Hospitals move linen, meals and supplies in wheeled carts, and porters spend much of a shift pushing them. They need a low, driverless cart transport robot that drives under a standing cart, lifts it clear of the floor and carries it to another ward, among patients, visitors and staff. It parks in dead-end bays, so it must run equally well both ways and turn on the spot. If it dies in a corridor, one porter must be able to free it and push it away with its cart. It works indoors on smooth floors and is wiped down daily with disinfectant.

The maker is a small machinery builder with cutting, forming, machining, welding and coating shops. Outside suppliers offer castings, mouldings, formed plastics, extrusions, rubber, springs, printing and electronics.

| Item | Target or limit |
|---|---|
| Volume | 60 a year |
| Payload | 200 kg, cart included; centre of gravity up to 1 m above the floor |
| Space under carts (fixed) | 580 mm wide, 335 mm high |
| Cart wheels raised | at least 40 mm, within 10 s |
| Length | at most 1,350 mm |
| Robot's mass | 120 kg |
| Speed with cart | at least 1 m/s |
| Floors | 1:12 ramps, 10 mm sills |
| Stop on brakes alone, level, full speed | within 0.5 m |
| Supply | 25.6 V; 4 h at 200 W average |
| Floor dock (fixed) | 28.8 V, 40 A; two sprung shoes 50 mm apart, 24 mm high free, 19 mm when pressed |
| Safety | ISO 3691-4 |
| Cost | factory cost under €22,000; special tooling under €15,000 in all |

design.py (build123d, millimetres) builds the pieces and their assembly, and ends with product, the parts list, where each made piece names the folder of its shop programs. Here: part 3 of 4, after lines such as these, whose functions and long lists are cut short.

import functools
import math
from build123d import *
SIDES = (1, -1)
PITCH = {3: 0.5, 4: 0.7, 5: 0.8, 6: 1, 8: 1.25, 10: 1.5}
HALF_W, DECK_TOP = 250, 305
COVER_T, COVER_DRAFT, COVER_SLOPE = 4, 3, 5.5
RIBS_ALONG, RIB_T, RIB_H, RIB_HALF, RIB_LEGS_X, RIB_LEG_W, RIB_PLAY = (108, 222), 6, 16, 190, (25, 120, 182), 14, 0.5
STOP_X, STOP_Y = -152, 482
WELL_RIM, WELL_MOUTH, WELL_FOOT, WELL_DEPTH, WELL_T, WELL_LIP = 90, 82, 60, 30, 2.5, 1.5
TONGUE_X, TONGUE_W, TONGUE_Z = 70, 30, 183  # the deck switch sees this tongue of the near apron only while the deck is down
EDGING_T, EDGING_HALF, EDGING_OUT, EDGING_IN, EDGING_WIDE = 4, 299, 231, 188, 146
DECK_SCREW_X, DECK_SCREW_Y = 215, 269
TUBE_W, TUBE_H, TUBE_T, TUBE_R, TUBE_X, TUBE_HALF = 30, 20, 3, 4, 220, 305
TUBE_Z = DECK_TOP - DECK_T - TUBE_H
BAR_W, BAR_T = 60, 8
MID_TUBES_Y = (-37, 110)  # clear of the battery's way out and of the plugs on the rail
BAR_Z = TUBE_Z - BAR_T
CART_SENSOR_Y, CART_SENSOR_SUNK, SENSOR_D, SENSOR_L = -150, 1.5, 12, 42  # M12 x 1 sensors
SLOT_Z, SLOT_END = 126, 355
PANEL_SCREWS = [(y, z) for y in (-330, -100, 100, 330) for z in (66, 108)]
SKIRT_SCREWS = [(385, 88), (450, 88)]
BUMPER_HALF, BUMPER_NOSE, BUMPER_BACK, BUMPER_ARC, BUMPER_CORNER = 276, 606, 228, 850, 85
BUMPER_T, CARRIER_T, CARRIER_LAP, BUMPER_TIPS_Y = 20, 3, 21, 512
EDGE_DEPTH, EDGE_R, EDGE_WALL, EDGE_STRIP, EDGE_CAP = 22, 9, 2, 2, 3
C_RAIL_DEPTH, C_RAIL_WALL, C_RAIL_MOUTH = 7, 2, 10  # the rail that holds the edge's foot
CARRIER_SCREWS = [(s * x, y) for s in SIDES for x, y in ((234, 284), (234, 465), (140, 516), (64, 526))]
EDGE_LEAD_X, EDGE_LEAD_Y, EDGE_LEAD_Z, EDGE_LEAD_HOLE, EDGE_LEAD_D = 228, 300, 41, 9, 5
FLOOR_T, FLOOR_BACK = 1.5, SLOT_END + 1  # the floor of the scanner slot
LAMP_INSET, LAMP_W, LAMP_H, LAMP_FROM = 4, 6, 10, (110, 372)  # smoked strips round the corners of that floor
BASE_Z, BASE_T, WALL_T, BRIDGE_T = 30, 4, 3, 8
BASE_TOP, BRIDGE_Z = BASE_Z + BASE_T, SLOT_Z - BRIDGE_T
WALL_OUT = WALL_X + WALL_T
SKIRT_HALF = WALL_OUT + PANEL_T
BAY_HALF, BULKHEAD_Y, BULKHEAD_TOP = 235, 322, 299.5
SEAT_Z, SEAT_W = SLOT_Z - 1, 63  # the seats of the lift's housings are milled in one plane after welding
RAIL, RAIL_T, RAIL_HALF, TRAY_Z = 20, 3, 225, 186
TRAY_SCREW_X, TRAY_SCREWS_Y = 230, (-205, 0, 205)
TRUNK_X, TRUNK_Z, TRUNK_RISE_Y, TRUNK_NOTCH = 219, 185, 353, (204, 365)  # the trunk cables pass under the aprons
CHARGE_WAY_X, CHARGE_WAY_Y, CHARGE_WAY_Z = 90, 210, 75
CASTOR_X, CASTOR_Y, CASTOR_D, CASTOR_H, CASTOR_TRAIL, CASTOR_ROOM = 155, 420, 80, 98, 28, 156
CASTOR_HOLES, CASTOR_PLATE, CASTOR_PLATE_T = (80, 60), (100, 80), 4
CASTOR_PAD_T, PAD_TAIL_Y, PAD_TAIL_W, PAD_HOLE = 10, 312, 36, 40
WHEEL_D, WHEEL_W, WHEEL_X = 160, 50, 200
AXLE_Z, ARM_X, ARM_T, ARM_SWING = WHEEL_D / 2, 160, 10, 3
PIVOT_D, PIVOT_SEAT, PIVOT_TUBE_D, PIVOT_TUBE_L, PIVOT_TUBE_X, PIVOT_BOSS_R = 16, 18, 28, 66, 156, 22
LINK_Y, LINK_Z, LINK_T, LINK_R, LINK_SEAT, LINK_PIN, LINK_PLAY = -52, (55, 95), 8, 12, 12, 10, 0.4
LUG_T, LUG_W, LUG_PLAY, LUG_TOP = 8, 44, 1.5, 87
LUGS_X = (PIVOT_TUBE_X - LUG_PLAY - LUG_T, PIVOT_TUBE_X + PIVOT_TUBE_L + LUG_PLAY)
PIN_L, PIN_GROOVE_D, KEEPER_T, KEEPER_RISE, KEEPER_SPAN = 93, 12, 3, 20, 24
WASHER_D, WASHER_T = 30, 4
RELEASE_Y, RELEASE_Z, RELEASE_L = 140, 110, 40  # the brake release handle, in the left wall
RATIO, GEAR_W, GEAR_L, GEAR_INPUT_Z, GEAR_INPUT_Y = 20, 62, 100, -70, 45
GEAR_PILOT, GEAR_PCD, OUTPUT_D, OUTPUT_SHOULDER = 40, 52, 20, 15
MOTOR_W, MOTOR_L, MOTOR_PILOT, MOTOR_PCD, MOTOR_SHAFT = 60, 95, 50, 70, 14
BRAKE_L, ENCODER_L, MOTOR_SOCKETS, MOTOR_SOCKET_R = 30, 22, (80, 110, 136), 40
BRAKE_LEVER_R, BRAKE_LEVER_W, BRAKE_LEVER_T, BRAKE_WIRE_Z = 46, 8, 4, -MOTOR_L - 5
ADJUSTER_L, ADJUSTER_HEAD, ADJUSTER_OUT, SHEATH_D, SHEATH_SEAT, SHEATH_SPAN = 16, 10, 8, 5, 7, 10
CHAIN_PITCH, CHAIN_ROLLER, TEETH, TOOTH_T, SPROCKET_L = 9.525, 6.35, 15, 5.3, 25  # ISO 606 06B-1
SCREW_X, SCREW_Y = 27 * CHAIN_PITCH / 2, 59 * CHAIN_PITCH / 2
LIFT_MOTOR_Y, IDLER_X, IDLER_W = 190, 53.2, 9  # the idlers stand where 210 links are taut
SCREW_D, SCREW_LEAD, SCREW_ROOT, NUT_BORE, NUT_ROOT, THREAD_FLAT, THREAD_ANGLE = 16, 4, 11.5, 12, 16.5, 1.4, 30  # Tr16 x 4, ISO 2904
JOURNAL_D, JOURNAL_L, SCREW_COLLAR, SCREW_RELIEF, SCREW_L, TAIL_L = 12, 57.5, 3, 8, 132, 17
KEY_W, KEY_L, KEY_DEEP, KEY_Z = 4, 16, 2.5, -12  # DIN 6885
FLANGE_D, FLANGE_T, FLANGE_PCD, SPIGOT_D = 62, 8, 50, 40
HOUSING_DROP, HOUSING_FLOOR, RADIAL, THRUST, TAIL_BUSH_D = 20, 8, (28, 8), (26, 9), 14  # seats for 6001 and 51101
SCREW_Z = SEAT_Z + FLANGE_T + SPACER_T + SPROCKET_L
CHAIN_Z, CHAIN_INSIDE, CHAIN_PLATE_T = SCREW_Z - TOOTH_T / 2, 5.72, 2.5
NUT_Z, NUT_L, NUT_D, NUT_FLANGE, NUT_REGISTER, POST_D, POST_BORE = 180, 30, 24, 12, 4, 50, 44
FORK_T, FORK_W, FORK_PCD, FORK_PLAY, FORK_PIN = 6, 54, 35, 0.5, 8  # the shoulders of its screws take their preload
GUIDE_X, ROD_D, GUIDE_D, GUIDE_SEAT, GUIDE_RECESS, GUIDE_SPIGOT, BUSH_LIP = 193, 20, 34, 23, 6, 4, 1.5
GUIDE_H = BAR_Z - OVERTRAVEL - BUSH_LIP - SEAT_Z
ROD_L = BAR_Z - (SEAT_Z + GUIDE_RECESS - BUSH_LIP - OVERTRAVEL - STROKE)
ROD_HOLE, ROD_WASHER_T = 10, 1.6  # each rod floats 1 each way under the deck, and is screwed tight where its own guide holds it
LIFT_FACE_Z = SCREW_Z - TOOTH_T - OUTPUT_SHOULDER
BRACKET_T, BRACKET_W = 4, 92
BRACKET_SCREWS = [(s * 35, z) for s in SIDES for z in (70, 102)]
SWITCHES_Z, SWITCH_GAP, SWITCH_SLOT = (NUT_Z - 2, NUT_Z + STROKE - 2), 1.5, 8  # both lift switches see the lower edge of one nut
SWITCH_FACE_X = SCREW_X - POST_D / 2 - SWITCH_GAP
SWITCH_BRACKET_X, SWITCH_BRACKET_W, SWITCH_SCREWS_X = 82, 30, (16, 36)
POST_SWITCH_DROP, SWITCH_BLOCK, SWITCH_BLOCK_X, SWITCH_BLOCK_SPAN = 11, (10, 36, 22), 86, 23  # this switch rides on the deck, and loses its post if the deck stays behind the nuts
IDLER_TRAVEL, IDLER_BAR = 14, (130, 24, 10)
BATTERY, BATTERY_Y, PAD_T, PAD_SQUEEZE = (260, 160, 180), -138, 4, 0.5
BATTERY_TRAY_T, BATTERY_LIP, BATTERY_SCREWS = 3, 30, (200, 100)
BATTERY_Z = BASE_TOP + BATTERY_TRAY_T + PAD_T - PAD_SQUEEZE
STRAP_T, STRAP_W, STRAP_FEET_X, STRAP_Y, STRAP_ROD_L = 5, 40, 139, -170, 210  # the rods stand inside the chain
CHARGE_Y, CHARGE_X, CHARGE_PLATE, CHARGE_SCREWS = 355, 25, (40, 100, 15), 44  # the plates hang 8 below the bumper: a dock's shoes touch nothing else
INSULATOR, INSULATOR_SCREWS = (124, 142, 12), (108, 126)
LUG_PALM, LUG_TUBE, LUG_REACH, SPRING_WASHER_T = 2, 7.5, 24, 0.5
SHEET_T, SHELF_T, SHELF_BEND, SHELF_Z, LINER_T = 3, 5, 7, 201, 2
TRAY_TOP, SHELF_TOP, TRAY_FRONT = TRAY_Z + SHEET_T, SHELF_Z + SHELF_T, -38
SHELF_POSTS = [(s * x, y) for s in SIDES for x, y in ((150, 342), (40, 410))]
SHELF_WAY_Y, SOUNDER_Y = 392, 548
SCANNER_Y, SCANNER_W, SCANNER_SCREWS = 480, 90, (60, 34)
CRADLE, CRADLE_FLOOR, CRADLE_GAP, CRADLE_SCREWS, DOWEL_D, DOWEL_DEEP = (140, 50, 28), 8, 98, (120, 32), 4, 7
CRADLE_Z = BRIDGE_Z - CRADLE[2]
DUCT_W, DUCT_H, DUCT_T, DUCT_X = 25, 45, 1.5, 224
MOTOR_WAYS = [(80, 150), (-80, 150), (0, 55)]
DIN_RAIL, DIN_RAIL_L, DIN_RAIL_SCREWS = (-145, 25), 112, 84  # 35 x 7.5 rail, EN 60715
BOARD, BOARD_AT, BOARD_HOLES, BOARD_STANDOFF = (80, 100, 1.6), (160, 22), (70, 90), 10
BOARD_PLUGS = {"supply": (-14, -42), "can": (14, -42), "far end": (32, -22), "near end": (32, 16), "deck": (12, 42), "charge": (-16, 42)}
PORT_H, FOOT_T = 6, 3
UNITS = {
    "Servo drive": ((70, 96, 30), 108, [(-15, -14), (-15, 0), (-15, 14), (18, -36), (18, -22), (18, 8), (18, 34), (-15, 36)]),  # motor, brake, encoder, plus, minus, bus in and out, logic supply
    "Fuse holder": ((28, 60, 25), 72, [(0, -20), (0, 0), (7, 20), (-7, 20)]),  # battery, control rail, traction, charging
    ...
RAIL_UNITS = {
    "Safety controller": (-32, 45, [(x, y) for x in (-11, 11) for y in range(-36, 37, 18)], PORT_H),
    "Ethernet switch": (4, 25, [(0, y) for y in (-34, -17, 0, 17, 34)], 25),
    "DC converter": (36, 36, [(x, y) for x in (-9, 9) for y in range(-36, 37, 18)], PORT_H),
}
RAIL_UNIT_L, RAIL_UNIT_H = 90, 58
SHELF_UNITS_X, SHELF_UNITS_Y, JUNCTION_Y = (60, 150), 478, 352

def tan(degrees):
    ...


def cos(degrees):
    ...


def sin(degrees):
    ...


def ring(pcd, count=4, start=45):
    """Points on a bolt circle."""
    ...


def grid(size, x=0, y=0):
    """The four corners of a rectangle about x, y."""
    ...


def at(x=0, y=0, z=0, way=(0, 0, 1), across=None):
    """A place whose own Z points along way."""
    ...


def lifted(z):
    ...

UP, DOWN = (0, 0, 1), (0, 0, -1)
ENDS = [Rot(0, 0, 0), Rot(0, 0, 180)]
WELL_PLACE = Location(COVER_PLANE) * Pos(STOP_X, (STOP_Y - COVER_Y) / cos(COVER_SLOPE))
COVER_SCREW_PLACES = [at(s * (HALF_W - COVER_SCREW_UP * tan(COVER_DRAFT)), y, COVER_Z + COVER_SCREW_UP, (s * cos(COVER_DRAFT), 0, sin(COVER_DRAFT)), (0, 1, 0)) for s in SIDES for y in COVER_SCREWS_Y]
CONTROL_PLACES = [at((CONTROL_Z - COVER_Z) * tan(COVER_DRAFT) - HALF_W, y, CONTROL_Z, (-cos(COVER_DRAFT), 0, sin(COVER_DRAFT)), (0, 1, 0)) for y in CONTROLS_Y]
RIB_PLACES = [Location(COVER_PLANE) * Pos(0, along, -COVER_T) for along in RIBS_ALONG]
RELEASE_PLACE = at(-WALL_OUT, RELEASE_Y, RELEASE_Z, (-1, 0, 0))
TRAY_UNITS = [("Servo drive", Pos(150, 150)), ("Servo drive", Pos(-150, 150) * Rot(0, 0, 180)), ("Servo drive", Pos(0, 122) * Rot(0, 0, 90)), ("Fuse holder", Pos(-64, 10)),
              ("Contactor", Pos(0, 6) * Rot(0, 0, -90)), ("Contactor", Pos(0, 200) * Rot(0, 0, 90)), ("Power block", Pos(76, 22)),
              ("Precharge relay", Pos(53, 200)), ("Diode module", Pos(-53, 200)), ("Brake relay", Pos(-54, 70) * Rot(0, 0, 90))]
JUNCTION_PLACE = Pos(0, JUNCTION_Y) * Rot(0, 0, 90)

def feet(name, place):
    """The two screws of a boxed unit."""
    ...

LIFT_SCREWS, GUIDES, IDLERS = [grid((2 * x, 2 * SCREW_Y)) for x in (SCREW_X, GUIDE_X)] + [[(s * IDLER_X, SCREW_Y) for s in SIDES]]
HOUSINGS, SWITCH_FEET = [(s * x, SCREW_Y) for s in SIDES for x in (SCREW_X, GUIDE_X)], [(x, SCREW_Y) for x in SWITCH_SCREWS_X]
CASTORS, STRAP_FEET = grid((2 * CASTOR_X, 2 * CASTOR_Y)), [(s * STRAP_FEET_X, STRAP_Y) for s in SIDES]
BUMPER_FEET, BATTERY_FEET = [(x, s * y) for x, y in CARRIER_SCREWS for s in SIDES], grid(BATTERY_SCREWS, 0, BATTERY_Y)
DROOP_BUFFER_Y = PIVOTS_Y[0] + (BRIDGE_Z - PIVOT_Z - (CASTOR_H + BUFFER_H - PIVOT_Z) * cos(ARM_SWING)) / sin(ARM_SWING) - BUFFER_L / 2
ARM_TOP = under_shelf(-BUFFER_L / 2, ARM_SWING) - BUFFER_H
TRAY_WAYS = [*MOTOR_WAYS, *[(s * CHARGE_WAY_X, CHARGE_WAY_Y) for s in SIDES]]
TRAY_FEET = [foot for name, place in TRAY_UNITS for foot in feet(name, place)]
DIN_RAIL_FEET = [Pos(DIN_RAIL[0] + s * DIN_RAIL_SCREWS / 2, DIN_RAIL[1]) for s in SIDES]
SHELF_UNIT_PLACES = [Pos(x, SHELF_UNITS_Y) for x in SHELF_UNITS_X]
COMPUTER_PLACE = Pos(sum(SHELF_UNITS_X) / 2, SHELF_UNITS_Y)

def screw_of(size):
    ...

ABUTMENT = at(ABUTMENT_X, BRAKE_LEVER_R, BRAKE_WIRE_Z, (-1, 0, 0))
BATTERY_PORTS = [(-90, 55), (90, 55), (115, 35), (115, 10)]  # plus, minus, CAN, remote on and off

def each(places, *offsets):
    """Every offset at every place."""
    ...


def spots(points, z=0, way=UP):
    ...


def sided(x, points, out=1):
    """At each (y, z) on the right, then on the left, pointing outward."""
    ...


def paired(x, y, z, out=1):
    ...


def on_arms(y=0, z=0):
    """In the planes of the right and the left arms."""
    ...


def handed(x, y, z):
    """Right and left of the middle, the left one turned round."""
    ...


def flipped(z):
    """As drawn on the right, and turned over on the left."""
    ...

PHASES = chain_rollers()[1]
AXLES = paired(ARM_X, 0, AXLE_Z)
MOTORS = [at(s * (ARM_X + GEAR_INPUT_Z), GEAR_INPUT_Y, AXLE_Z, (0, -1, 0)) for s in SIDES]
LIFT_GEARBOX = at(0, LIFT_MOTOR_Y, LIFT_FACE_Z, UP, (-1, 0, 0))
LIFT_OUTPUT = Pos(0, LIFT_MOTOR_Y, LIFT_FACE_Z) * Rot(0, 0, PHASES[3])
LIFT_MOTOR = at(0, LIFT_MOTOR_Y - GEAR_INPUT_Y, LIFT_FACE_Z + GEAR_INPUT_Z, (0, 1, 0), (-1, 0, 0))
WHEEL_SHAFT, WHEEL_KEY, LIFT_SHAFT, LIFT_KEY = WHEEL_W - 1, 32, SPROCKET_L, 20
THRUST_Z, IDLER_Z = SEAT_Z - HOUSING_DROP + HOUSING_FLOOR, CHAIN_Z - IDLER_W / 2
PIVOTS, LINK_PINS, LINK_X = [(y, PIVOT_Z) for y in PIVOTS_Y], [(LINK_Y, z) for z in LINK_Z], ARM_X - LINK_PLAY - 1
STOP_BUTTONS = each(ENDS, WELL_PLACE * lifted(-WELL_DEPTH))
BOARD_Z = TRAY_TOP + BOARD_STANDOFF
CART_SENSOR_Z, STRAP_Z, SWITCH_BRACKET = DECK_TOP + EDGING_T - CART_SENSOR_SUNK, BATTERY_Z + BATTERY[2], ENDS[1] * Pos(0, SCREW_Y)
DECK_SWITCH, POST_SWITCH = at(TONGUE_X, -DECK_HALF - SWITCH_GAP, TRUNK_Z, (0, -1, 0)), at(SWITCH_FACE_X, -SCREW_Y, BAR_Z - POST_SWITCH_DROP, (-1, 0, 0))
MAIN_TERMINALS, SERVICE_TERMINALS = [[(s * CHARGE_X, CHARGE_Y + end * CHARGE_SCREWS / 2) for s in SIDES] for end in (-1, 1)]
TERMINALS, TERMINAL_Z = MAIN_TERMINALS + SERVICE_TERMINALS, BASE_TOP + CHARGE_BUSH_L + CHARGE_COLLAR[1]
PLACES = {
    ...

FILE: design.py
    "Castor screw": each(spots(CASTORS), *spots(grid(CASTOR_HOLES), CASTOR_H - CASTOR_PLATE_T, DOWN)),
    "Castor pad": [Pos(x, y) * ENDS[y < 0] * flipped(CASTOR_H + CASTOR_PAD_T / 2)[x * y < 0] for x, y in CASTORS],
    "Swing arm": on_arms(),
    "Castor arm": on_arms(),
    "Rocker link": paired(LINK_X, LINK_Y, sum(LINK_Z) / 2, -1),
    "Link bush": sided(LINK_X, LINK_PINS),
    "Link screw, thread lock": sided(ARM_X, LINK_PINS, -1),
    "Pivot tube": sided(PIVOT_TUBE_X, PIVOTS),
    "Pivot bush": each(sided(PIVOT_TUBE_X, PIVOTS), at(way=DOWN), lifted(PIVOT_TUBE_L)),
    "Pivot pin": sided(LUGS_X[0], PIVOTS),
    "Keeper plate": [handed(LUGS_X[1] + LUG_T, y, z)[k] for k in (0, 1) for y, z in PIVOTS],
    "Keeper screw": sided(LUGS_X[1] + LUG_T + KEEPER_T, [(y + s * KEEPER_SPAN / 2, z + KEEPER_RISE) for y, z in PIVOTS for s in SIDES]),
    "Droop buffer": on_arms(DROOP_BUFFER_Y, CASTOR_H),
    "Bump buffer": on_arms(0, ARM_TOP),
    "Brake release handle": [RELEASE_PLACE],
    "Handle nut": [RELEASE_PLACE * at(0, 0, -WALL_T, DOWN)],
    "Gearbox case": AXLES,
    "Gearbox output": AXLES,
    "Gearbox input": MOTORS,
    "Gearbox screw": each(AXLES, *spots(ring(GEAR_PCD), ARM_T)),
    "Motor stator": MOTORS,
    "Motor rotor": MOTORS,
    "Motor brake": MOTORS,
    "Motor encoder": MOTORS,
    "Cable adjuster": each(MOTORS, ABUTMENT * lifted(ADJUSTER_OUT)),
    "Adjuster nut": each(MOTORS, ABUTMENT),
    "Motor screw": each([*MOTORS, LIFT_MOTOR], *spots(ring(MOTOR_PCD), -8, DOWN)),
    "Wheel key": each(AXLES, Pos(OUTPUT_D / 2 - 3.5, 0, OUTPUT_SHOULDER + WHEEL_SHAFT / 2)),
    "Wheel centre": paired(WHEEL_X, 0, AXLE_Z),
    "Wheel tread": paired(WHEEL_X, 0, AXLE_Z),
    "Wheel washer": paired(WHEEL_X + WHEEL_W / 2, 0, AXLE_Z),
    "Wheel screw, thread lock": paired(WHEEL_X + WHEEL_W / 2 + WASHER_T, 0, AXLE_Z),
    "Lift motor bracket": [Pos(0, LIFT_MOTOR_Y, LIFT_FACE_Z)],
    "Bracket nut": [at(x, BAY_HALF - BRACKET_T, z, (0, -1, 0)) for x, z in BRACKET_SCREWS],
    "Bracket screw": [at(x, BAY_HALF + WALL_T, z, (0, 1, 0)) for x, z in BRACKET_SCREWS],
    "Lift gearbox case": [LIFT_GEARBOX],
    "Lift gearbox output": [LIFT_OUTPUT],
    "Lift gearbox input": [LIFT_MOTOR],
    "Lift gearbox screw": each([LIFT_GEARBOX], *spots(ring(GEAR_PCD), BRACKET_T)),
    "Lift motor stator": [LIFT_MOTOR],
    "Lift motor rotor": [LIFT_MOTOR],
    "Lift motor brake": [LIFT_MOTOR],
    "Lift motor encoder": [LIFT_MOTOR],
    "Drive sprocket key": [LIFT_OUTPUT * Pos(OUTPUT_D / 2 - 3.5, 0, OUTPUT_SHOULDER + LIFT_SHAFT / 2)],
    "Drive sprocket": [LIFT_OUTPUT * lifted(OUTPUT_SHOULDER)],
    "Sprocket set screw": [LIFT_OUTPUT * at(0, OUTPUT_D / 2 + 6, OUTPUT_SHOULDER + SPROCKET_L - 8, (0, 1, 0))],
    "Screw housing": spots(LIFT_SCREWS, SEAT_Z),
    "Housing screw": each(spots(LIFT_SCREWS + GUIDES), *spots(ring(FLANGE_PCD), SEAT_Z + FLANGE_T)),
    "Tail bush": spots(LIFT_SCREWS, SEAT_Z - HOUSING_DROP, DOWN),
    "Thrust bearing housing washer": spots(LIFT_SCREWS, THRUST_Z),
    "Thrust bearing shaft washer": spots(LIFT_SCREWS, THRUST_Z + THRUST[1], DOWN),
    "Bearing spacer": each(spots(LIFT_SCREWS), lifted(THRUST_Z + THRUST[1]), lifted(SEAT_Z + FLANGE_T)),
    "Radial bearing inner ring": spots(LIFT_SCREWS, SEAT_Z + FLANGE_T - RADIAL[1]),
    "Radial bearing outer ring": spots(LIFT_SCREWS, SEAT_Z + FLANGE_T - RADIAL[1]),
    "Screw sprocket": spots(LIFT_SCREWS, SCREW_Z, DOWN),
    "Screw key": each(spots(LIFT_SCREWS, SCREW_Z), Pos(JOURNAL_D / 2 - KEY_DEEP, 0, KEY_Z)),
    "Lift screw": spots(LIFT_SCREWS, SCREW_Z),
    "Stop collar": spots(LIFT_SCREWS, SCREW_Z),
    "Tail washer": spots(LIFT_SCREWS, SCREW_Z - JOURNAL_L, DOWN),
    "Tail nut": spots(LIFT_SCREWS, SCREW_Z - JOURNAL_L - 2, DOWN),
    "Lift nut": spots(LIFT_SCREWS, NUT_Z),
    "Nut post": spots(LIFT_SCREWS, NUT_Z + NUT_FLANGE),
    "Nut fork": [Pos(x, y, NUT_Z - FORK_T) * ENDS[x < 0] for x, y in LIFT_SCREWS],
    "Fork screw, nylon patch": each(spots(LIFT_SCREWS), *spots(ring(FORK_PCD, 2, 90), NUT_Z, DOWN)),
    "Idler spacer": spots(IDLERS, SLOT_Z),
    "Idler inner ring": spots(IDLERS, IDLER_Z),
    "Idler sprocket": [Pos(x, y, IDLER_Z) * Rot(0, 0, phase) for (x, y), phase in zip(IDLERS, (PHASES[2], PHASES[4]))],
    "Idler bolt": spots(IDLERS, IDLER_Z + IDLER_W),
    "Idler bar": [Pos(0, SCREW_Y, BRIDGE_Z - IDLER_BAR[2])],
    "Lift chain": [lifted(CHAIN_Z)],
    "Guide housing": spots(GUIDES, SEAT_Z),
    "Guide bush": each(spots(GUIDES, SEAT_Z), lifted(GUIDE_H), at(0, 0, GUIDE_RECESS, DOWN)),
    "Guide rod": spots(GUIDES, BAR_Z),
    "Rod washer": spots(GUIDES, TUBE_Z),
    "Rod screw": spots(GUIDES, TUBE_Z + ROD_WASHER_T),
    "Stop washer": spots(GUIDES, BAR_Z - ROD_L, DOWN),
    "Stop screw": spots(GUIDES, BAR_Z - ROD_L - WASHER_T, DOWN),
    "Deck cross bar": [Pos(0, s * SCREW_Y, BAR_Z) for s in SIDES],
    "Deck side tube": handed(TUBE_X, 0, TUBE_Z + TUBE_H / 2),
    "Deck cross tube": [Pos(0, y, TUBE_Z + TUBE_H / 2) * Rot(0, 0, 90) for y in (*[s * (SCREW_Y - BAR_W / 2) for s in SIDES], *MID_TUBES_Y)],  # the first two stiffen the cross bars
    "Cart sensor": [at(s * TUBE_X, CART_SENSOR_Y, CART_SENSOR_Z, DOWN) for s in SIDES],
    "Cart sensor nut": [at(s * TUBE_X, CART_SENSOR_Y, TUBE_Z, DOWN) for s in SIDES],
    "Rivet nut": spots(grid((2 * DECK_SCREW_X, 2 * DECK_SCREW_Y)), TUBE_Z + TUBE_H),
    "Deck skin": [lifted(DECK_TOP)],
    "Deck edging": flipped(DECK_TOP + EDGING_T / 2),
    "Deck screw, thread lock": spots(grid((2 * DECK_SCREW_X, 2 * DECK_SCREW_Y)), DECK_TOP),
    "Switch bracket": [SWITCH_BRACKET * lifted(SLOT_Z)],
    "Switch bracket screw": each(ENDS[1:], *spots(SWITCH_FEET, SLOT_Z + BRACKET_T)),
    "Lift switch": [SWITCH_BRACKET * at(SWITCH_FACE_X, 0, z, (-1, 0, 0)) for z in SWITCHES_Z],
    "Lift switch nut": [SWITCH_BRACKET * at(SWITCH_BRACKET_X + s * BRACKET_T / 2, 0, z, (s, 0, 0)) for s in SIDES for z in SWITCHES_Z],
    "Deck switch": [DECK_SWITCH],
    "Deck switch nut": [at(TONGUE_X, -BULKHEAD_Y - WALL_T / 2 + s * WALL_T / 2, TRUNK_Z, (0, s, 0)) for s in SIDES],
    "Switch block": [Pos(SWITCH_BLOCK_X, -SCREW_Y, BAR_Z)],

    "Switch block screw": spots([(SWITCH_BLOCK_X, s * SWITCH_BLOCK_SPAN / 2 - SCREW_Y) for s in SIDES], BAR_Z - SWITCH_BLOCK[2], DOWN),
    "Post switch": [POST_SWITCH],
    "Post switch nut": [POST_SWITCH * lifted(SWITCH_FACE_X - SWITCH_BLOCK_X + SWITCH_BLOCK[0] / 2)],
    "Battery tray": [Pos(0, BATTERY_Y, BASE_TOP)],
    "Battery tray screw": spots(BATTERY_FEET, BASE_TOP + BATTERY_TRAY_T),
    "Battery pad": [Pos(0, BATTERY_Y, BASE_TOP + BATTERY_TRAY_T)],
    "Battery": [Pos(0, BATTERY_Y, BATTERY_Z)],
    "Battery strap": [Pos(0, STRAP_Y, STRAP_Z)],
    "Strap rod, thread lock": spots(STRAP_FEET, BASE_Z - 3 + STRAP_ROD_L),
    "Strap nut": spots(STRAP_FEET, STRAP_Z + STRAP_T),
    "Charge insulator": [Pos(0, CHARGE_Y, BASE_TOP)],
    "Insulator screw": spots(grid(INSULATOR_SCREWS, 0, CHARGE_Y), BASE_Z, DOWN),
    "Charge plate": [at(s * CHARGE_X, CHARGE_Y, BASE_TOP, DOWN) for s in SIDES],
    "Charge bush": spots(TERMINALS, BASE_TOP),
    "Cable lug": spots(MAIN_TERMINALS, TERMINAL_Z),
    "Service lug": [place * ENDS[1] for place in spots(SERVICE_TERMINALS, TERMINAL_Z)],
    "Terminal washer": spots(TERMINALS, TERMINAL_Z + LUG_PALM),
    "Terminal screw": spots(TERMINALS, TERMINAL_Z + LUG_PALM + SPRING_WASHER_T),
    "Scanner bracket": each(ENDS, Pos(0, SCANNER_Y, CRADLE_Z)),
    "Scanner dowel": each(ENDS, *[Pos(s * CRADLE_SCREWS[0] / 2, SCANNER_Y, BRIDGE_Z - DOWEL_DEEP) for s in SIDES]),
    "Laser scanner": each(ENDS, Pos(0, SCANNER_Y, CRADLE_Z + CRADLE_FLOOR)),
    "Scanner screw": each(ENDS, *spots(grid(SCANNER_SCREWS, 0, SCANNER_Y), CRADLE_Z, DOWN)),
    "Scanner bracket screw": each(ENDS, *spots(grid(CRADLE_SCREWS, 0, SCANNER_Y), CRADLE_Z, DOWN)),
    "Electronics plate": [lifted(TRAY_Z)],
    "Plate nut": each([lifted(TRAY_Z)], *[foot * at(way=DOWN) for foot in TRAY_FEET + DIN_RAIL_FEET]),
    "Cable duct": handed(DUCT_X, 0, TRAY_TOP),
    "Plate screw": spots([(s * TRAY_SCREW_X, y) for s in SIDES for y in TRAY_SCREWS_Y], TRAY_TOP + DUCT_T),
    **{kind: [lifted(TRAY_TOP) * place for name, place in TRAY_UNITS if name == kind] for kind, _ in TRAY_UNITS},
    "Unit screw, thread lock": each([lifted(TRAY_TOP + FOOT_T)], *TRAY_FEET),
    "DIN rail": [Pos(*DIN_RAIL, TRAY_TOP)],
    "Rail screw": each([lifted(TRAY_TOP + 1)], *DIN_RAIL_FEET),
    **{name: [Pos(DIN_RAIL[0] + along, DIN_RAIL[1], TRAY_TOP)] for name, (along, *_) in RAIL_UNITS.items()},
    "Board standoff": spots(grid(BOARD_HOLES, *BOARD_AT), TRAY_TOP),
    "IO board": [Pos(*BOARD_AT, BOARD_Z)],
    "Board screw": spots(grid(BOARD_HOLES, *BOARD_AT), BOARD_Z + BOARD[2]),
    "Plate grommet": spots(TRAY_WAYS, TRAY_Z),
    "Bulkhead grommet": [*each(ENDS, *[at(s * TRUNK_X, BULKHEAD_Y, TRUNK_Z, (0, 1, 0)) for s in SIDES]), ENDS[1] * at(0, BULKHEAD_Y, TRUNK_Z, (0, 1, 0)),
                         *[at(s * CHARGE_WAY_X, BAY_HALF, CHARGE_WAY_Z, (0, 1, 0)) for s in SIDES]],
    "Shelf grommet": each(ENDS, Pos(0, SHELF_WAY_Y, SHELF_Z)),
    "Shelf post": each(ENDS, *spots(SHELF_POSTS, SLOT_Z)),
    "End shelf": each(ENDS, lifted(SHELF_Z)),
    "Slot liner": each(ENDS, lifted(SHELF_Z)),
    "Shelf screw": each(ENDS, *spots(SHELF_POSTS, SHELF_TOP)),
    "Slot floor": each(ENDS, lifted(SLOT_Z)),
    "Signal lamp": each(ENDS, *flipped(SLOT_Z + FLOOR_T + LAMP_H / 2)),
    "Speaker": each(ENDS, at(0, SOUNDER_Y, SHELF_Z, DOWN)),
    "Speaker nut": each(ENDS, Pos(0, SOUNDER_Y, SHELF_TOP)),
    **{name: [place] for name, place in zip(("Reset button", "Key switch", "Service socket"), CONTROL_PLACES)},
    "Panel nut": each(CONTROL_PLACES, at(0, 0, -COVER_T, DOWN)),
    "Junction box": each(ENDS, lifted(SHELF_TOP) * JUNCTION_PLACE),
    "Junction box screw": each(ENDS, *feet("Junction box", lifted(SHELF_TOP + FOOT_T) * JUNCTION_PLACE)),
    "Computer": [lifted(SHELF_TOP) * COMPUTER_PLACE],
    "Computer screw": feet("Computer", lifted(SHELF_TOP + FOOT_T) * COMPUTER_PLACE),
    "Tag reader": [ENDS[1] * lifted(SHELF_TOP) * SHELF_UNIT_PLACES[0]],
    "Wireless client": [ENDS[1] * lifted(SHELF_TOP) * SHELF_UNIT_PLACES[1]],
    "Radio screw": [foot for place in SHELF_UNIT_PLACES for foot in feet("Tag reader", ENDS[1] * lifted(SHELF_TOP + FOOT_T) * place)],
    "End skirt": each(ENDS, lifted(BASE_Z)),
    "Skirt screw": each(ENDS, *[place for y, z in SKIRT_SCREWS for place in paired(SKIRT_HALF, y, z)]),
    "Side panel": [Pos(WALL_OUT, 0)],
    "Left side panel": [ENDS[1] * Pos(WALL_OUT, 0)],
    "Side band": each(ENDS, Pos(SKIRT_HALF, 0)),
    "Panel screw": each(ENDS, *[at(SKIRT_HALF, y, z, (1, 0, 0)) for y, z in PANEL_SCREWS]),
    "Bumper carrier": each(ENDS, lifted(BASE_Z - CARRIER_T)),
    "Bumper": each(ENDS, lifted(BASE_Z)),
    "Edge rail": each(ENDS, lifted(BASE_Z)),
    "Safety edge": each(ENDS, lifted(BASE_Z)),
    "Bumper screw": each(ENDS, *spots(CARRIER_SCREWS, BASE_Z - CARRIER_T, DOWN)),
    "Control cover": ENDS[:1],
    "End cover": ENDS[1:],
    "Cover rib": each(ENDS, RIB_PLACES[0]),
    "Nose rib": each(ENDS, RIB_PLACES[1]),
    "Cover screw": each(ENDS, *COVER_SCREW_PLACES),
    "Stop well": each(ENDS, WELL_PLACE),
    "Emergency stop button body": STOP_BUTTONS,
    "Emergency stop button head": STOP_BUTTONS,
    "Emergency stop button nut": each(STOP_BUTTONS, at(0, 0, -WELL_T, DOWN)),
    "Emergency stop button contacts": STOP_BUTTONS,
}

# Screws into tapped metal are fitted with medium thread lock; those that touch ABS or acetal have a nylon patch instead.
SCREWS = {
    "Castor screw": "ISO4762 M8x12", "Keeper screw": "ISO4762 M5x10", "Belly screw": "ISO7380 M5x10", "Gearbox screw": "ISO4762 M5x20", "Motor screw": "ISO4762 M5x16",
    "Wheel screw, thread lock": "ISO4762 M8x20", "Bracket screw": "ISO4762 M5x10", "Lift gearbox screw": "ISO4762 M5x16", "Sprocket set screw": "ISO4026 M5x6", "Housing screw": "ISO4762 M6x16",
    "Idler bolt": "ISO4762 M10x55", "Rod screw": "ISO4762 M8x20", "Stop screw": "ISO4762 M8x20", "Deck screw, thread lock": "ISO7380 M5x16", "Battery tray screw": "ISO7380 M5x10",
    "Chain guide screw": "ISO10642 M4x10", "Switch bracket screw": "ISO4762 M6x12", "Switch block screw": "ISO4762 M5x30", "Insulator screw": "ISO7380 M5x16", "Terminal screw": "ISO4762 M6x25",
    "Scanner screw": "ISO4762 M5x16", "Scanner bracket screw": "ISO4762 M6x35",
    "Plate screw": "ISO7380 M5x10", "Unit screw, thread lock": "ISO7380 M4x8", "Rail screw": "ISO7380 M4x8", "Board screw": "ISO4762 M3x6", "Shelf screw": "ISO4762 M6x16", "Junction box screw": "ISO7380 M4x8",
    "Computer screw": "ISO7380 M4x8", "Radio screw": "ISO7380 M4x8", "Skirt screw": "ISO7380 M5x8", "Panel screw": "ISO7380 M5x8", "Bumper screw": "ISO7380 M5x10", "Cover screw": "ISO7380 M5x10",
}


def placed(name, shape=None):
    """The copies of a piece; a screw's shape follows from its size."""
    return [place * (shape or screw_of(SCREWS[name])) for place in PLACES[name]]


def copies(*names, part=0, of=1):
    """The names of the pieces' copies; with of, only that part of each (a side, an end, a corner)."""
    return [f"{name}-{k + 1}" for name in names for k in range(len(PLACES[name])) if k * of // len(PLACES[name]) == part]


def point(place):
    return [round(v, 3) for v in place.position]


def heading(place):
    return [round(v, 6) for v in place.z_axis.direction]


# ---------------------------------------------------------------- Order of assembly

def put(*names, way=None, travel=700, part=0, of=1):
    """Steps that bring copies in, each from the given way or along its own axis."""
    steps = {}
    for name in copies(*names, part=part, of=of):
        piece, _, number = name.rpartition("-")
        steps.setdefault(tuple(way or heading(PLACES[piece][int(number) - 1])), []).append(name)
    return [{"put": batch, "from": list(come), "travel": travel} for come, batch in steps.items()]


def one_by_one(*names, **how):
    return [step for name in names for step in put(name, **how)]


def unit(*names, way, travel=700, part=0, of=1):
    """The parts of one bought unit, in one step."""
    return [{"put": copies(*names, part=part, of=of), "from": list(way), "travel": travel}]


def group(name, steps, way, travel=700):
    """What is built aside, and then brought in as one."""
    return [{"group": name, "steps": steps}, {"put": ["@" + name], "from": list(way), "travel": travel}]


def castor_steps(k):
    own = dict(part=k, of=4)
    return [*unit("Castor plate", "Castor fork", "Castor wheels", way=DOWN, **own), *put("Castor screw", **own)]


def arm_steps(name, k, corner):
    own = dict(part=corner, of=4)
    return [*put(name, part=k, of=2), *put("Pivot tube", **own), *put("Castor pad", way=UP, **own), *put("Pivot bush", **own)]


def drive_steps(k):
    """One side's running gear is built on the bench, and goes in from below on its two pins."""
    side, out, inward = dict(part=k, of=2), (SIDES[k], 0, 0), (-SIDES[k], 0, 0)
    gearmotor = [*unit("Gearbox case", "Gearbox output", "Gearbox input", way=inward, **side), *unit("Motor stator", "Motor rotor", "Motor brake", "Motor encoder", way=(0, 1, 0), **side),
                 *put("Motor screw", part=k, of=3)]
    adjuster = [*put("Cable adjuster", **side), *put("Adjuster nut", way=(1, 0, 0), **side)]
    gear = [*arm_steps("Swing arm", k, 2 * k), *one_by_one("Droop buffer", "Bump buffer", **side),
            *group(f"link {k + 1}", one_by_one("Rocker link", "Link bush", **side), inward), *put("Link screw, thread lock", part=2 * k, of=4),
            *group(f"castor arm {k + 1}", arm_steps("Castor arm", k, 2 * k + 1), out), *put("Link screw, thread lock", part=2 * k + 1, of=4),
            *group(f"gearmotor {k + 1}", gearmotor, inward), *put("Gearbox screw", **side), *castor_steps(2 * k), *castor_steps(2 * k + 1),
            *put("Wheel key", way=(0, 0, -SIDES[k]), **side), *unit("Wheel centre", "Wheel tread", way=out, **side), *one_by_one("Wheel washer", "Wheel screw, thread lock", **side)]
    return [*group(f"running gear {k + 1}", gear, DOWN, 300), *put("Pivot pin", **side), {"put": copies("Keeper plate", **side), "path": [[0, 0, 3], [300 * SIDES[k], 0, 0]]}, *put("Keeper screw", **side),
            *group(f"adjuster {k + 1}", adjuster, (-1, 0, 0), 60)]


def screw_steps(k):
    corner, (x, y), spacers = dict(part=k, of=4), LIFT_SCREWS[k], copies("Bearing spacer", part=k, of=4)
    screw = [*put("Lift screw", **corner), {"put": copies("Lift nut", **corner), "from": [0, 0, 1], "travel": 120, "lead": SCREW_LEAD, "at": [x, y, NUT_Z]},
             *one_by_one("Nut fork", "Fork screw, nylon patch", "Stop collar", way=DOWN, **corner),
             *put("Screw key", way=(1, 0, 0), **corner), *put("Screw sprocket", **corner), {"put": spacers[1:], "from": [0, 0, -1], "travel": 100}]
    return [*group(f"guide {k + 1}", one_by_one("Guide housing", "Guide bush", **corner), UP), *put("Housing screw", part=4 + k, of=8),
            *group(f"screw housing {k + 1}", one_by_one("Screw housing", "Tail bush", **corner), UP), *put("Housing screw", part=k, of=8),
            *unit("Thrust bearing housing washer", "Thrust bearing shaft washer", way=UP, **corner), {"put": spacers[:1], "from": [0, 0, 1], "travel": 300},
            *unit("Radial bearing inner ring", "Radial bearing outer ring", way=UP, **corner), *group(f"lift screw {k + 1}", screw, UP), *one_by_one("Tail washer", "Tail nut", **corner)]


def rod_steps(k):
    """With the deck frame lying on its posts, a rod goes up through its own guide and is screwed tight where it stands; a key in the stop screw holds it."""
    corner = dict(part=k, of=4)
    return [*group(f"rod {k + 1}", one_by_one("Guide rod", "Stop washer", "Stop screw", **corner), DOWN), *one_by_one("Rod washer", "Rod screw", **corner)]


def end_steps(k):
    end, out = dict(part=k, of=2), (0, SIDES[k], 0)
    scanner = [*one_by_one("Scanner bracket", "Scanner dowel", "Laser scanner", "Scanner screw", **end)]
    shelf = [*put("End shelf", **end), *put("Slot liner", way=DOWN, **end), *one_by_one("Shelf grommet", "Speaker", "Speaker nut", "Junction box", "Junction box screw", **end),
             *(one_by_one("Tag reader", "Wireless client", "Radio screw") if k else one_by_one("Computer", "Computer screw"))]
    bumper = one_by_one("Bumper carrier", "Edge rail", "Bumper", **end)
    return [*put("Slot floor", way=out, **end), *put("Signal lamp", way=UP, **end), *group(f"scanner {k + 1}", scanner, DOWN), *one_by_one("Scanner bracket screw", "Shelf post", **end),
            *group(f"shelf {k + 1}", shelf, UP), *put("Shelf screw", **end),
            *put("End skirt", way=out, **end), *put("Skirt screw", **end), *group(f"bumper {k + 1}", bumper, DOWN), *put("Bumper screw", **end), *put("Safety edge", way=out, **end)]


def cover_steps(k):
    end, axis = dict(part=k, of=2), heading(STOP_BUTTONS[k])
    shell = put("End cover") if k else [*one_by_one("Control cover", "Reset button", "Key switch", "Service socket"), *put("Panel nut", travel=60)]
    cover = [*shell, *one_by_one("Cover rib", "Nose rib", way=DOWN, **end), *put("Stop well", **end), *unit("Emergency stop button body", "Emergency stop button head", way=axis, **end),
             *one_by_one("Emergency stop button nut", "Emergency stop button contacts", way=[-v for v in axis], **end)]
    return [*group(f"cover {k + 1}", cover, UP), *put("Cover screw", **end)]


def assembly_order():
    lift_motor = [*one_by_one("Lift motor bracket", "Bracket nut"), *unit("Lift gearbox case", "Lift gearbox output", "Lift gearbox input", way=DOWN), *put("Lift gearbox screw"),
                  *unit("Lift motor stator", "Lift motor rotor", "Lift motor brake", "Lift motor encoder", way=(0, -1, 0)), *put("Motor screw", part=2, of=3),
                  *put("Drive sprocket key", way=(cos(PHASES[3]), sin(PHASES[3]), 0)), *one_by_one("Drive sprocket", "Sprocket set screw")]
    electronics = [*one_by_one("Electronics plate", "Plate nut", "Plate grommet", "DIN rail", "Rail screw"), *one_by_one(*RAIL_UNITS),
                   *one_by_one("Servo drive", "Fuse holder", "Contactor", "Precharge relay", "Diode module", "Brake relay", "Power block", "Unit screw, thread lock", "Board standoff", "IO board", "Board screw")]
    deck = [*one_by_one("Deck cross bar", "Deck side tube", "Deck cross tube", "Rivet nut", "Cart sensor", "Cart sensor nut"),
            *put("Switch block", way=DOWN), *one_by_one("Switch block screw", "Post switch", "Post switch nut")]
    switches = one_by_one("Switch bracket", "Lift switch", "Lift switch nut")
    charge = one_by_one("Charge insulator", "Charge plate", "Charge bush", "Cable lug", "Service lug", "Terminal washer", "Terminal screw")
    return [
        *one_by_one("Base plate", "Base nut", "Pivot lug", "Castor arm lug", "Lower bulkhead", "Battery bulkhead"),
        *[step for k in (0, 1) for step in group(f"wall {k + 1}", one_by_one("Side wall", "Wall nut", part=k, of=2), UP)], *one_by_one("Bridge", "Upper bulkhead"),
        *put("Wheel housing"), *[step for k in (0, 1) for step in group(f"rail {k + 1}", one_by_one("Tray rail", "Rail nut", part=k, of=2), UP)],
        *one_by_one("Chain guide", "Chain guide screw"),  # the frame is welded, milled and coated before any plastic goes in
        *one_by_one("Bulkhead grommet", "Wall grommet", "Bridge grommet", travel=300), *put("Brake release handle"), *put("Handle nut", travel=60),
        *drive_steps(0), *drive_steps(1), *put("Belly plate", way=DOWN), *put("Belly screw"),
        *group("lift motor", lift_motor, UP), *put("Bracket screw"),
        *[step for k in range(4) for step in screw_steps(k)],
        *put("Idler spacer"), *[step for k in (0, 1) for step in unit("Idler inner ring", "Idler sprocket", way=UP, part=k, of=2)], *put("Idler bar", way=(0, 1, 0)), *put("Idler bolt"),
        {"put": copies("Lift chain"), "in_place": "threaded"},
        *one_by_one("Battery tray", "Battery tray screw", "Battery pad", "Strap rod, thread lock"),
        {"group": "charge contacts", "steps": charge}, {"put": ["@charge contacts"], "path": [[0, 0, CHARGE_PLATE[2] + 2], [0, 400, 0]]}, *put("Insulator screw"),
        *group("electronics", electronics, UP), *one_by_one("Cable duct", "Plate screw"),
        *group("lift switches", switches, UP), *put("Switch bracket screw"), *one_by_one("Deck switch", "Deck switch nut", travel=60), *put("Nut post"),
        *group("deck frame", deck, UP), *[step for k in range(4) for step in rod_steps(k)], *one_by_one("Battery", "Battery strap", "Strap nut"),
        *[step for k, (name, s) in enumerate(zip(("Side panel", "Left side panel"), SIDES)) for step in group(f"side {k + 1}", [*put(name), *put("Side band", way=(s, 0, 0), part=k, of=2)], (s, 0, 0))],
        *put("Panel screw"),
        *end_steps(0), *end_steps(1), *cover_steps(0), *cover_steps(1),
        *group("deck skin", one_by_one("Deck skin", "Deck edging", way=UP), UP), *put("Deck screw, thread lock"),
    ]


# ---------------------------------------------------------------- Harness

def cable(d, points, finish="black rubber", first="frame", held=1):
    """A cable along straight runs, bent at each corner at a little over three diameters. Its first held corners move with the body first."""
    points = [Vector(*p) for p in points]
    ways = [(b - a).normalized() for a, b in zip(points, points[1:])]
    through = [(0, points[0], ways[0])]
    for k, (corner, a, b) in enumerate(zip(points[1:], ways, ways[1:]), 1):
        leg = 3.1 * d * tan(a.get_angle(b) / 2)
        through += [(k, corner - a * leg, a), (k, corner + b * leg, b)]
    through.append((len(points), points[-1], ways[-1]))
    return {"d": d, "finish": finish, "through": [[first if k < held else "frame", [round(v, 2) for v in p], [round(v, 3) for v in way]] for k, p, way in through]}


def port(name, socket, copy=0):
    """The top of a unit's socket."""
    if name == "IO board":
        return point(PLACES[name][0] * Pos(*BOARD_PLUGS[socket], BOARD[2] + 1))
    if name in RAIL_UNITS:
        return point(PLACES[name][0] * Pos(*RAIL_UNITS[name][2][socket], RAIL_UNIT_H + RAIL_UNITS[name][3]))
    points, top = (BATTERY_PORTS, BATTERY[2]) if name == "Battery" else (UNITS[name][2], UNITS[name][0][2])
    return point(PLACES[name][copy] * Pos(*points[socket], top + PORT_H))


def onto(socket, z):
    """Down from the height z into a socket."""
    return [(*socket[:2], z), socket]


def arch(a, b, z, *via):
    """Up out of one socket, across at the height z, and down into another."""
    return [a, (*a[:2], z), *[(x, y, z) for x, y in via], *onto(b, z)]


def at_end(k, *points):
    """Points of the +Y end, at end k."""
    return [(SIDES[k] * x, SIDES[k] * y, z) for x, y, z in points]


def motor_cables(k):
    """Power, brake and encoder: up from the motor, through the plate, and into the drive, the brake's lead by way of the brake relay. A wheel's encoder has a second lead, to the safety controller."""
    motor, body, (x, y) = [*MOTORS, LIFT_MOTOR][k], ("right arm", "left arm", "frame")[k], MOTOR_WAYS[k]
    ends = (port("Servo drive", 2 * (k == 1), k), port("Brake relay", k), port("Servo drive", 2 * (k != 1), k))
    for n, (d, finish) in enumerate(((7, "orange rubber"), (4, "black rubber"), (5, "green rubber"))):
        start, lane = point(motor * Pos(0, MOTOR_SOCKET_R, -MOTOR_SOCKETS[n])), y + (-6, 1, 7)[n] * (1 if k < 2 else -1)
        yield cable(d, [start, (*start[:2], start[2] + 14), (x, lane, TRAY_Z - 14), (x, lane, 250), *onto(ends[n], 250)], finish, body)
    yield cable(4, arch(port("Brake relay", 4 + k), port("Servo drive", 1, k), 241))
    if k < 2:
        start, lane = point(motor * Pos(SIDES[k] * 4.5, MOTOR_SOCKET_R, -MOTOR_SOCKETS[2])), x + SIDES[k] * 7
        yield cable(4, [start, (*start[:2], start[2] + 14), (lane, y + 2, TRAY_Z - 14), (lane, y + 2, 267), (-165, 85, 267), *onto(port("Safety controller", 2 + k), 267)], "yellow rubber", body)


def release_cables():
    """At each wheel brake the bare wire from the lever to its adjuster, and the sheath from there to its seat in the handle; and the lead of the handle's switch."""
    tail, (x, y) = RELEASE_L - WALL_OUT, MOTOR_WAYS[1]
    for motor, adjuster, body, s in zip(MOTORS, PLACES["Cable adjuster"], ("right arm", "left arm"), SIDES):
        lane, seat = RELEASE_Y - s * SHEATH_SPAN / 2, Vector(*point(adjuster * lifted(ADJUSTER_HEAD - SHEATH_SEAT)))
        yield cable(1.5, [point(motor * Pos(BRAKE_LEVER_W / 2, BRAKE_LEVER_R, BRAKE_WIRE_Z)), seat], "steel", body, 3)
        run = [(0, lane, seat.Z), (-150, lane, seat.Z)] if s > 0 else []
        yield cable(SHEATH_D, [seat, seat - Vector(20, 0), *run, (tail + 15, lane, RELEASE_Z), (tail - SHEATH_SEAT, lane, RELEASE_Z)], first=body, held=2)
    lead = [(tail, RELEASE_Y, RELEASE_Z + 7), (tail + 12, RELEASE_Y, RELEASE_Z + 7), (-165, RELEASE_Y, 143), (x + 7, y, 143), (x + 7, y, 272), (-175, 80, 272)]
    yield cable(4, [*lead, *onto(port("Safety controller", 1), 272)], "yellow rubber")


def to_end(side, lane, k, end, top):
    """Under the apron, through the bulkhead, and up behind the shelf to a socket at end k. lane: inner or outer, lower or upper."""
    x, z, way = side * (TRUNK_X + 4 * lane[0]), TRUNK_Z + 4.5 * lane[1], SIDES[k]
    rise = way * (TRUNK_RISE_Y - 4 * lane[1])
    return [(x, way * SCREW_Y, z), (x, rise, z), (x, rise, top), *[(end[0], way * SHELF_WAY_Y, top)] * (abs(end[1]) > SHELF_WAY_Y), *onto(end, top)]


def along_duct(d, start, z, side, lane, k, over=None):
    """Up to the height z, over the wall of a duct, and along it to the plate's end."""
    x, run, way = side * (DUCT_X - 2.5 + 4.5 * lane[0]), TRAY_TOP + 13.5 + 4.5 * lane[1], SIDES[k]
    y = start[1] + 35 * way * (abs(x - start[0]) < 7 * d)
    return [start, (*start[:2], z), (x, y, over or z), (x, y + 35 * way, run), (x, way * (BAY_HALF + 10), run)]


def trunk(d, start, z, side, lane, k, end, top, finish="black rubber", over=None):
    """From the electronics plate to a socket at end k."""
    return cable(d, [*along_duct(d, start, z, side, lane, k, over), *to_end(side, lane, k, end, top)], finish)


def end_cables(k):
    """From the junction box to the stop button, lamps, speaker, scanner and safety edge of one end."""
    box = [port("Junction box", n, k) for n in range(14)]
    stop, way, yellow = STOP_BUTTONS[k], SHELF_WAY_Y, "yellow rubber"
    yield cable(5, [point(stop * Pos(0, -19, -39)), point(stop * Pos(0, -50, -39)), *at_end(k, (STOP_X, 395, 252)), *onto(box[13], 252)], yellow)
    for s, socket in zip(SIDES, (7, 12)):
        x, z = s * (SKIRT_HALF - LAMP_INSET - LAMP_W / 2), SLOT_Z + FLOOR_T + LAMP_H / 2
        yield cable(4, [*at_end(k, (x, LAMP_FROM[1], z), (x, 338, z), (x - s * 6, 338, 246)), *onto(box[socket], 246)])
    yield cable(4, arch(*at_end(k, (0, SOUNDER_Y, SHELF_Z + 28)), box[10], 246))
    yield cable(5, [*at_end(k, (5, SCANNER_Y - SCANNER_W / 2, 108), (5, way + 5, 108), (5, way + 5, 254)), *onto(box[3], 254)], yellow)
    rise = to_end(-1, (-1, -1), k, box[3], 263)[:3]
    yield cable(5, [*along_duct(5, port("Ethernet switch", 3 - 2 * k), 297, -1, (-1, -1), k, 262), *rise, *at_end(k, (-4, way + 5, 263), (-4, way + 5, 108), (-4, SCANNER_Y - SCANNER_W / 2, 108))], "blue rubber")
    edge = at_end(k, (BUMPER_HALF - EDGE_DEPTH - C_RAIL_DEPTH + C_RAIL_WALL + 0.4, EDGE_LEAD_Y, EDGE_LEAD_Z), (EDGE_LEAD_X, EDGE_LEAD_Y, EDGE_LEAD_Z), (EDGE_LEAD_X, EDGE_LEAD_Y, TRUNK_Z - 4.5))
    yield cable(4, [*edge, *to_end(SIDES[k], (1, -1), k, box[1], 250)[1:]], yellow)


def control_cables():
    """From the far cover's side: reset button, main key and the service socket's pilot to the junction box, and the socket's poles to both charge plates."""
    tails, turn_x, lug_z = [Vector(*point(place * lifted(-28))) for place in CONTROL_PLACES], -RIB_HALF - 11, TERMINAL_Z + LUG_TUBE / 2
    for tail, socket, lane in zip(tails, (11, 5), (0, -4)):
        yield cable(4, [tail, (turn_x + lane, tail.Y, tail.Z), (turn_x + lane, 378 + lane, tail.Z), *onto(port("Junction box", socket, 0), tail.Z)], "yellow rubber")
    pilot = tails[2] - Vector(0, 0, 8)
    yield cable(3, [pilot, (turn_x - 7, pilot.Y, pilot.Z), (turn_x - 7, 368, pilot.Z), *onto(port("Junction box", 4, 0), pilot.Z)], "yellow rubber")
    for s, (x, y), finish in zip(SIDES, SERVICE_TERMINALS, ("black rubber", "red rubber")):
        tail, down = tails[2] + Vector(0, 0, 3 * s), (5 * s, SHELF_WAY_Y - 5)
        yield cable(5, [tail, (turn_x, tail.Y, tail.Z), (turn_x, down[1], tail.Z), (*down, tail.Z), (*down, 108), (x, y + LUG_REACH + 18, 80), (x, y + LUG_REACH + 18, lug_z), (x, y + LUG_REACH, lug_z)], finish)


def deck_cables():
    """The leads of the lift's four switches and of the cart sensors. Those that ride on the deck lie in the ducts, in loops that unroll as it rises."""
    for z, x, lane, socket in zip(SWITCHES_Z, (-5, 5), (SWITCHES_Z[0], TRUNK_Z + 5), (4, 2)):
        run = at_end(1, (SWITCH_FACE_X - SENSOR_L, SCREW_Y, z), (x, SCREW_Y, z), *[(x, SCREW_Y, lane)] * (z != lane), (x, SHELF_WAY_Y - 5, lane), (x, SHELF_WAY_Y - 5, 246))
        yield cable(4, [*run, *onto(port("Junction box", socket, 1), 246)], "yellow rubber")
    way = -SHELF_WAY_Y
    yield cable(4, [point(DECK_SWITCH * lifted(SENSOR_L)), (TONGUE_X, way, TRUNK_Z), (0, way, TRUNK_Z), (0, way, 258), *onto(port("Junction box", 5, 1), 258)], "yellow rubber")
    (x, y, z), side, under, low = point(POST_SWITCH * lifted(SENSOR_L)), TUBE_X + 9, -BAY_HALF - 8, TRAY_TOP + 18
    loop = [(x, y, z), (x - 15, y, z), (x - 15, under, z), (side, under, z), (side, -100, z), (side, -100, low), (side, under, low)]
    yield cable(4, [*loop, *to_end(1, (1, 1), 1, port("Junction box", 11, 1), 264)], "yellow rubber", "deck", 4)
    plug, back, front = Vector(*port("IO board", "deck")), CART_SENSOR_Y - 70, TRAY_FRONT + 3
    for s, onward in zip(SIDES, ([(190, front, 242)], [(-192, front, 242), (-192, front, 193), (130, front, 193), (130, front, 236)])):
        x, z = s * TUBE_X, onward[-1][2]
        loop = [(x, CART_SENSOR_Y, CART_SENSOR_Z - SENSOR_L), (x, CART_SENSOR_Y, 250), (x, back, 250), (x, back, 215), (x, front - 55, 215), (x, front - 20, 242)]
        yield cable(4, [*loop, *onward, *onto(tuple(plug + Vector(3 * s, 0)), z)], first="deck", held=3)


def harness():
    red, blue, violet, yellow = "red rubber", "blue rubber", "violet rubber", "yellow rubber"
    lug_y, lug_z = MAIN_TERMINALS[0][1] - LUG_REACH, TERMINAL_Z + LUG_TUBE / 2
    charge = [[(s * CHARGE_X, lug_y, lug_z), (s * CHARGE_X, lug_y - 16, lug_z), (s * CHARGE_WAY_X, BAY_HALF + 22, CHARGE_WAY_Z), (s * CHARGE_WAY_X, CHARGE_WAY_Y - 3, CHARGE_WAY_Z),
               (s * CHARGE_WAY_X, CHARGE_WAY_Y - 3, 270)] for s in SIDES]
    return [
        cable(8, arch(port("Battery", 0), port("Fuse holder", 0), 253), red),
        cable(8, arch(port("Fuse holder", 2), port("Contactor", 0), 270), red),
        cable(8, arch(port("Contactor", 1), port("Power block", 1), 270), red),
        cable(8, arch(port("Battery", 1), port("Power block", 6), 253)),
        cable(4, arch(port("Contactor", 0), port("Precharge relay", 1), 262), red),
        cable(4, arch(port("Precharge relay", 0), port("Power block", 2), 256), red),
        cable(5, arch(port("Power block", 3), port("Servo drive", 3, 0), 256, (108, 44)), red),
        cable(5, arch(port("Power block", 9), port("Servo drive", 4, 0), 249, (125, 40), (186, 95))),
        cable(5, arch(port("Power block", 4), port("Servo drive", 3, 1), 260, (20, 80), (-105, 80)), red),
        cable(5, arch(port("Power block", 10), port("Servo drive", 4, 1), 266, (30, 88), (-112, 88))),
        cable(5, arch(port("Power block", 5), port("Servo drive", 3, 2), 242), red),
        cable(5, arch(port("Power block", 11), port("Servo drive", 4, 2), 249)),
        cable(5, arch(port("Fuse holder", 1), port("Diode module", 1), 252), red),
        cable(5, arch(port("Contactor", 1, 1), port("Diode module", 2), 261), red),
        cable(5, arch(port("Diode module", 0), port("DC converter", 9), 270), red),
        cable(5, arch(port("Power block", 7), port("DC converter", 8), 276, (40, 40), (-30, 55))),
        cable(8, [*charge[1], *onto(port("Contactor", 1, 1), 270)], red),
        cable(8, arch(port("Contactor", 0, 1), port("Fuse holder", 3), 270, (13, 140)), red),
        cable(8, [*charge[0], (112, 60, 270), *onto(port("Power block", 8), 270)]),
        trunk(4, port("Battery", 3), 250, 1, (-1, -1), 0, port("Junction box", 8, 0), 264, red),
        *[lead for k in range(3) for lead in motor_cables(k)], *release_cables(),
        cable(4, arch(port("DC converter", 0), port("Safety controller", 7), 268, (-118, -40), (-177, -40))),
        cable(4, arch(port("DC converter", 1), port("Ethernet switch", 2), 286)),
        cable(4, arch(port("DC converter", 5), port("IO board", "supply"), 268, (110, -12))),
        *[cable(4, arch(port("DC converter", socket), port("Servo drive", 7, k), 268)) for k, socket in enumerate((7, 4, 3))],
        cable(4, arch(port("Safety controller", 6), port("Contactor", 2), 280, (-130, -1), (-30, -1)), yellow),
        cable(4, arch(port("Safety controller", 8), port("Precharge relay", 2), 270, (-160, 80), (30, 170)), yellow),
        cable(4, arch(port("Safety controller", 0), port("Brake relay", 3), 288), yellow),
        cable(5, arch(port("Safety controller", 4), port("Servo drive", 6, 1), 270), violet),
        cable(5, arch(port("Servo drive", 5, 1), port("Servo drive", 6, 2), 244, (-140, 178), (-60, 178)), violet),
        cable(5, arch(port("Servo drive", 5, 2), port("Servo drive", 6, 0), 244, (40, 178)), violet),
        cable(5, arch(port("Servo drive", 5, 0), port("IO board", "can"), 243, (200, 130), (200, 20)), violet),
        cable(4, arch(port("Battery", 2), port("IO board", "can"), 244), violet),
        cable(4, arch(port("IO board", "charge"), port("Contactor", 2, 1), 262)),
        cable(3, arch(port("Diode module", 3), port("IO board", "charge"), 256), red),
        trunk(7, port("Safety controller", 9), 275, -1, (-1, 1), 0, port("Junction box", 6, 0), 258, yellow),
        trunk(7, port("Safety controller", 5), 275, -1, (-1, 1), 1, port("Junction box", 0, 1), 258, yellow),
        trunk(6, port("IO board", "far end"), 250, 1, (-1, 1), 0, port("Junction box", 0, 0), 258),
        trunk(6, port("IO board", "near end"), 257, 1, (-1, 1), 1, port("Junction box", 6, 1), 258),
        trunk(5, port("Ethernet switch", 4), 297, -1, (1, 1), 0, port("Computer", 0), 269, blue, 262),
        trunk(5, port("Ethernet switch", 0), 297, -1, (1, 1), 1, port("Wireless client", 0), 264, blue, 262),
        trunk(5, port("DC converter", 6), 270, 1, (1, 1), 0, port("Computer", 2), 269),
        cable(4, arch(port("Junction box", 8, 1), port("Wireless client", 1), 256, (-164, -SHELF_WAY_Y))),
        cable(4, [*at_end(1, (SHELF_UNITS_X[0] + 14, SHELF_UNITS_Y - 38, 222), (SHELF_UNITS_X[0] + 14, 405, 222), (SHELF_UNITS_X[0] + 14, 405, 252)), *onto(port("Junction box", 9, 1), 252)]),
        cable(4, arch(port("Junction box", 9, 0), port("Computer", 1), 266), violet),
        *end_cables(0), *end_cables(1), *control_cables(), *deck_cables(),
    ]


# ---------------------------------------------------------------- The product

def made(name, material, finish, **more):
    return {name: {"folder": name.lower().replace(" ", "_"), "material": material, "finish": finish, **more}}


def bought(what, material, finish, grams, **more):
    return {"bought": what, "material": material, "finish": finish, "grams": grams, **more}


def thread(d, place, length, male=False, pitch=None):
    """A thread from a place down along its axis."""
    return {"male": male, "d": d, "pitch": pitch or PITCH[d], "from": point(place), "to": point(place * lifted(-length))}

def gearmotor_pieces(gearbox, motor, watts, torque, brake, shaft):
    reducer = f"right-angle bevel-planetary gearbox {RATIO}:1, size 62, 20 mm keyed shaft {shaft} long, sealed bearings"
    servo = f"brushless servo motor 24 V {watts} W, 3000 rpm, {torque} N m, with spring-applied brake {brake} and two-channel encoder"
    holes = [*[thread(5, place, 13) for place in spots(ring(GEAR_PCD))], *[thread(5, place, 12) for place in each([at(0, GEAR_INPUT_Y, GEAR_INPUT_Z, (0, 1, 0))], *spots(ring(MOTOR_PCD)))]]
    return {
        f"{gearbox} case": bought(reducer, "aluminium", "grey aluminium", 1400, threads=holes),
        f"{gearbox} output": bought(reducer, "steel", "steel", 500, threads=[thread(8, lifted(OUTPUT_SHOULDER + shaft), 19)]),
        f"{gearbox} input": bought(reducer, "steel", "steel", 60),
        f"{motor} stator": bought(servo, "aluminium", "black paint", 950),
        f"{motor} rotor": bought(servo, "steel", "steel", 400),
        f"{motor} brake": bought(servo, "steel", "zinc steel", 330),
        f"{motor} encoder": bought(servo, "ABS", "dark grey plastic", 70),
    }
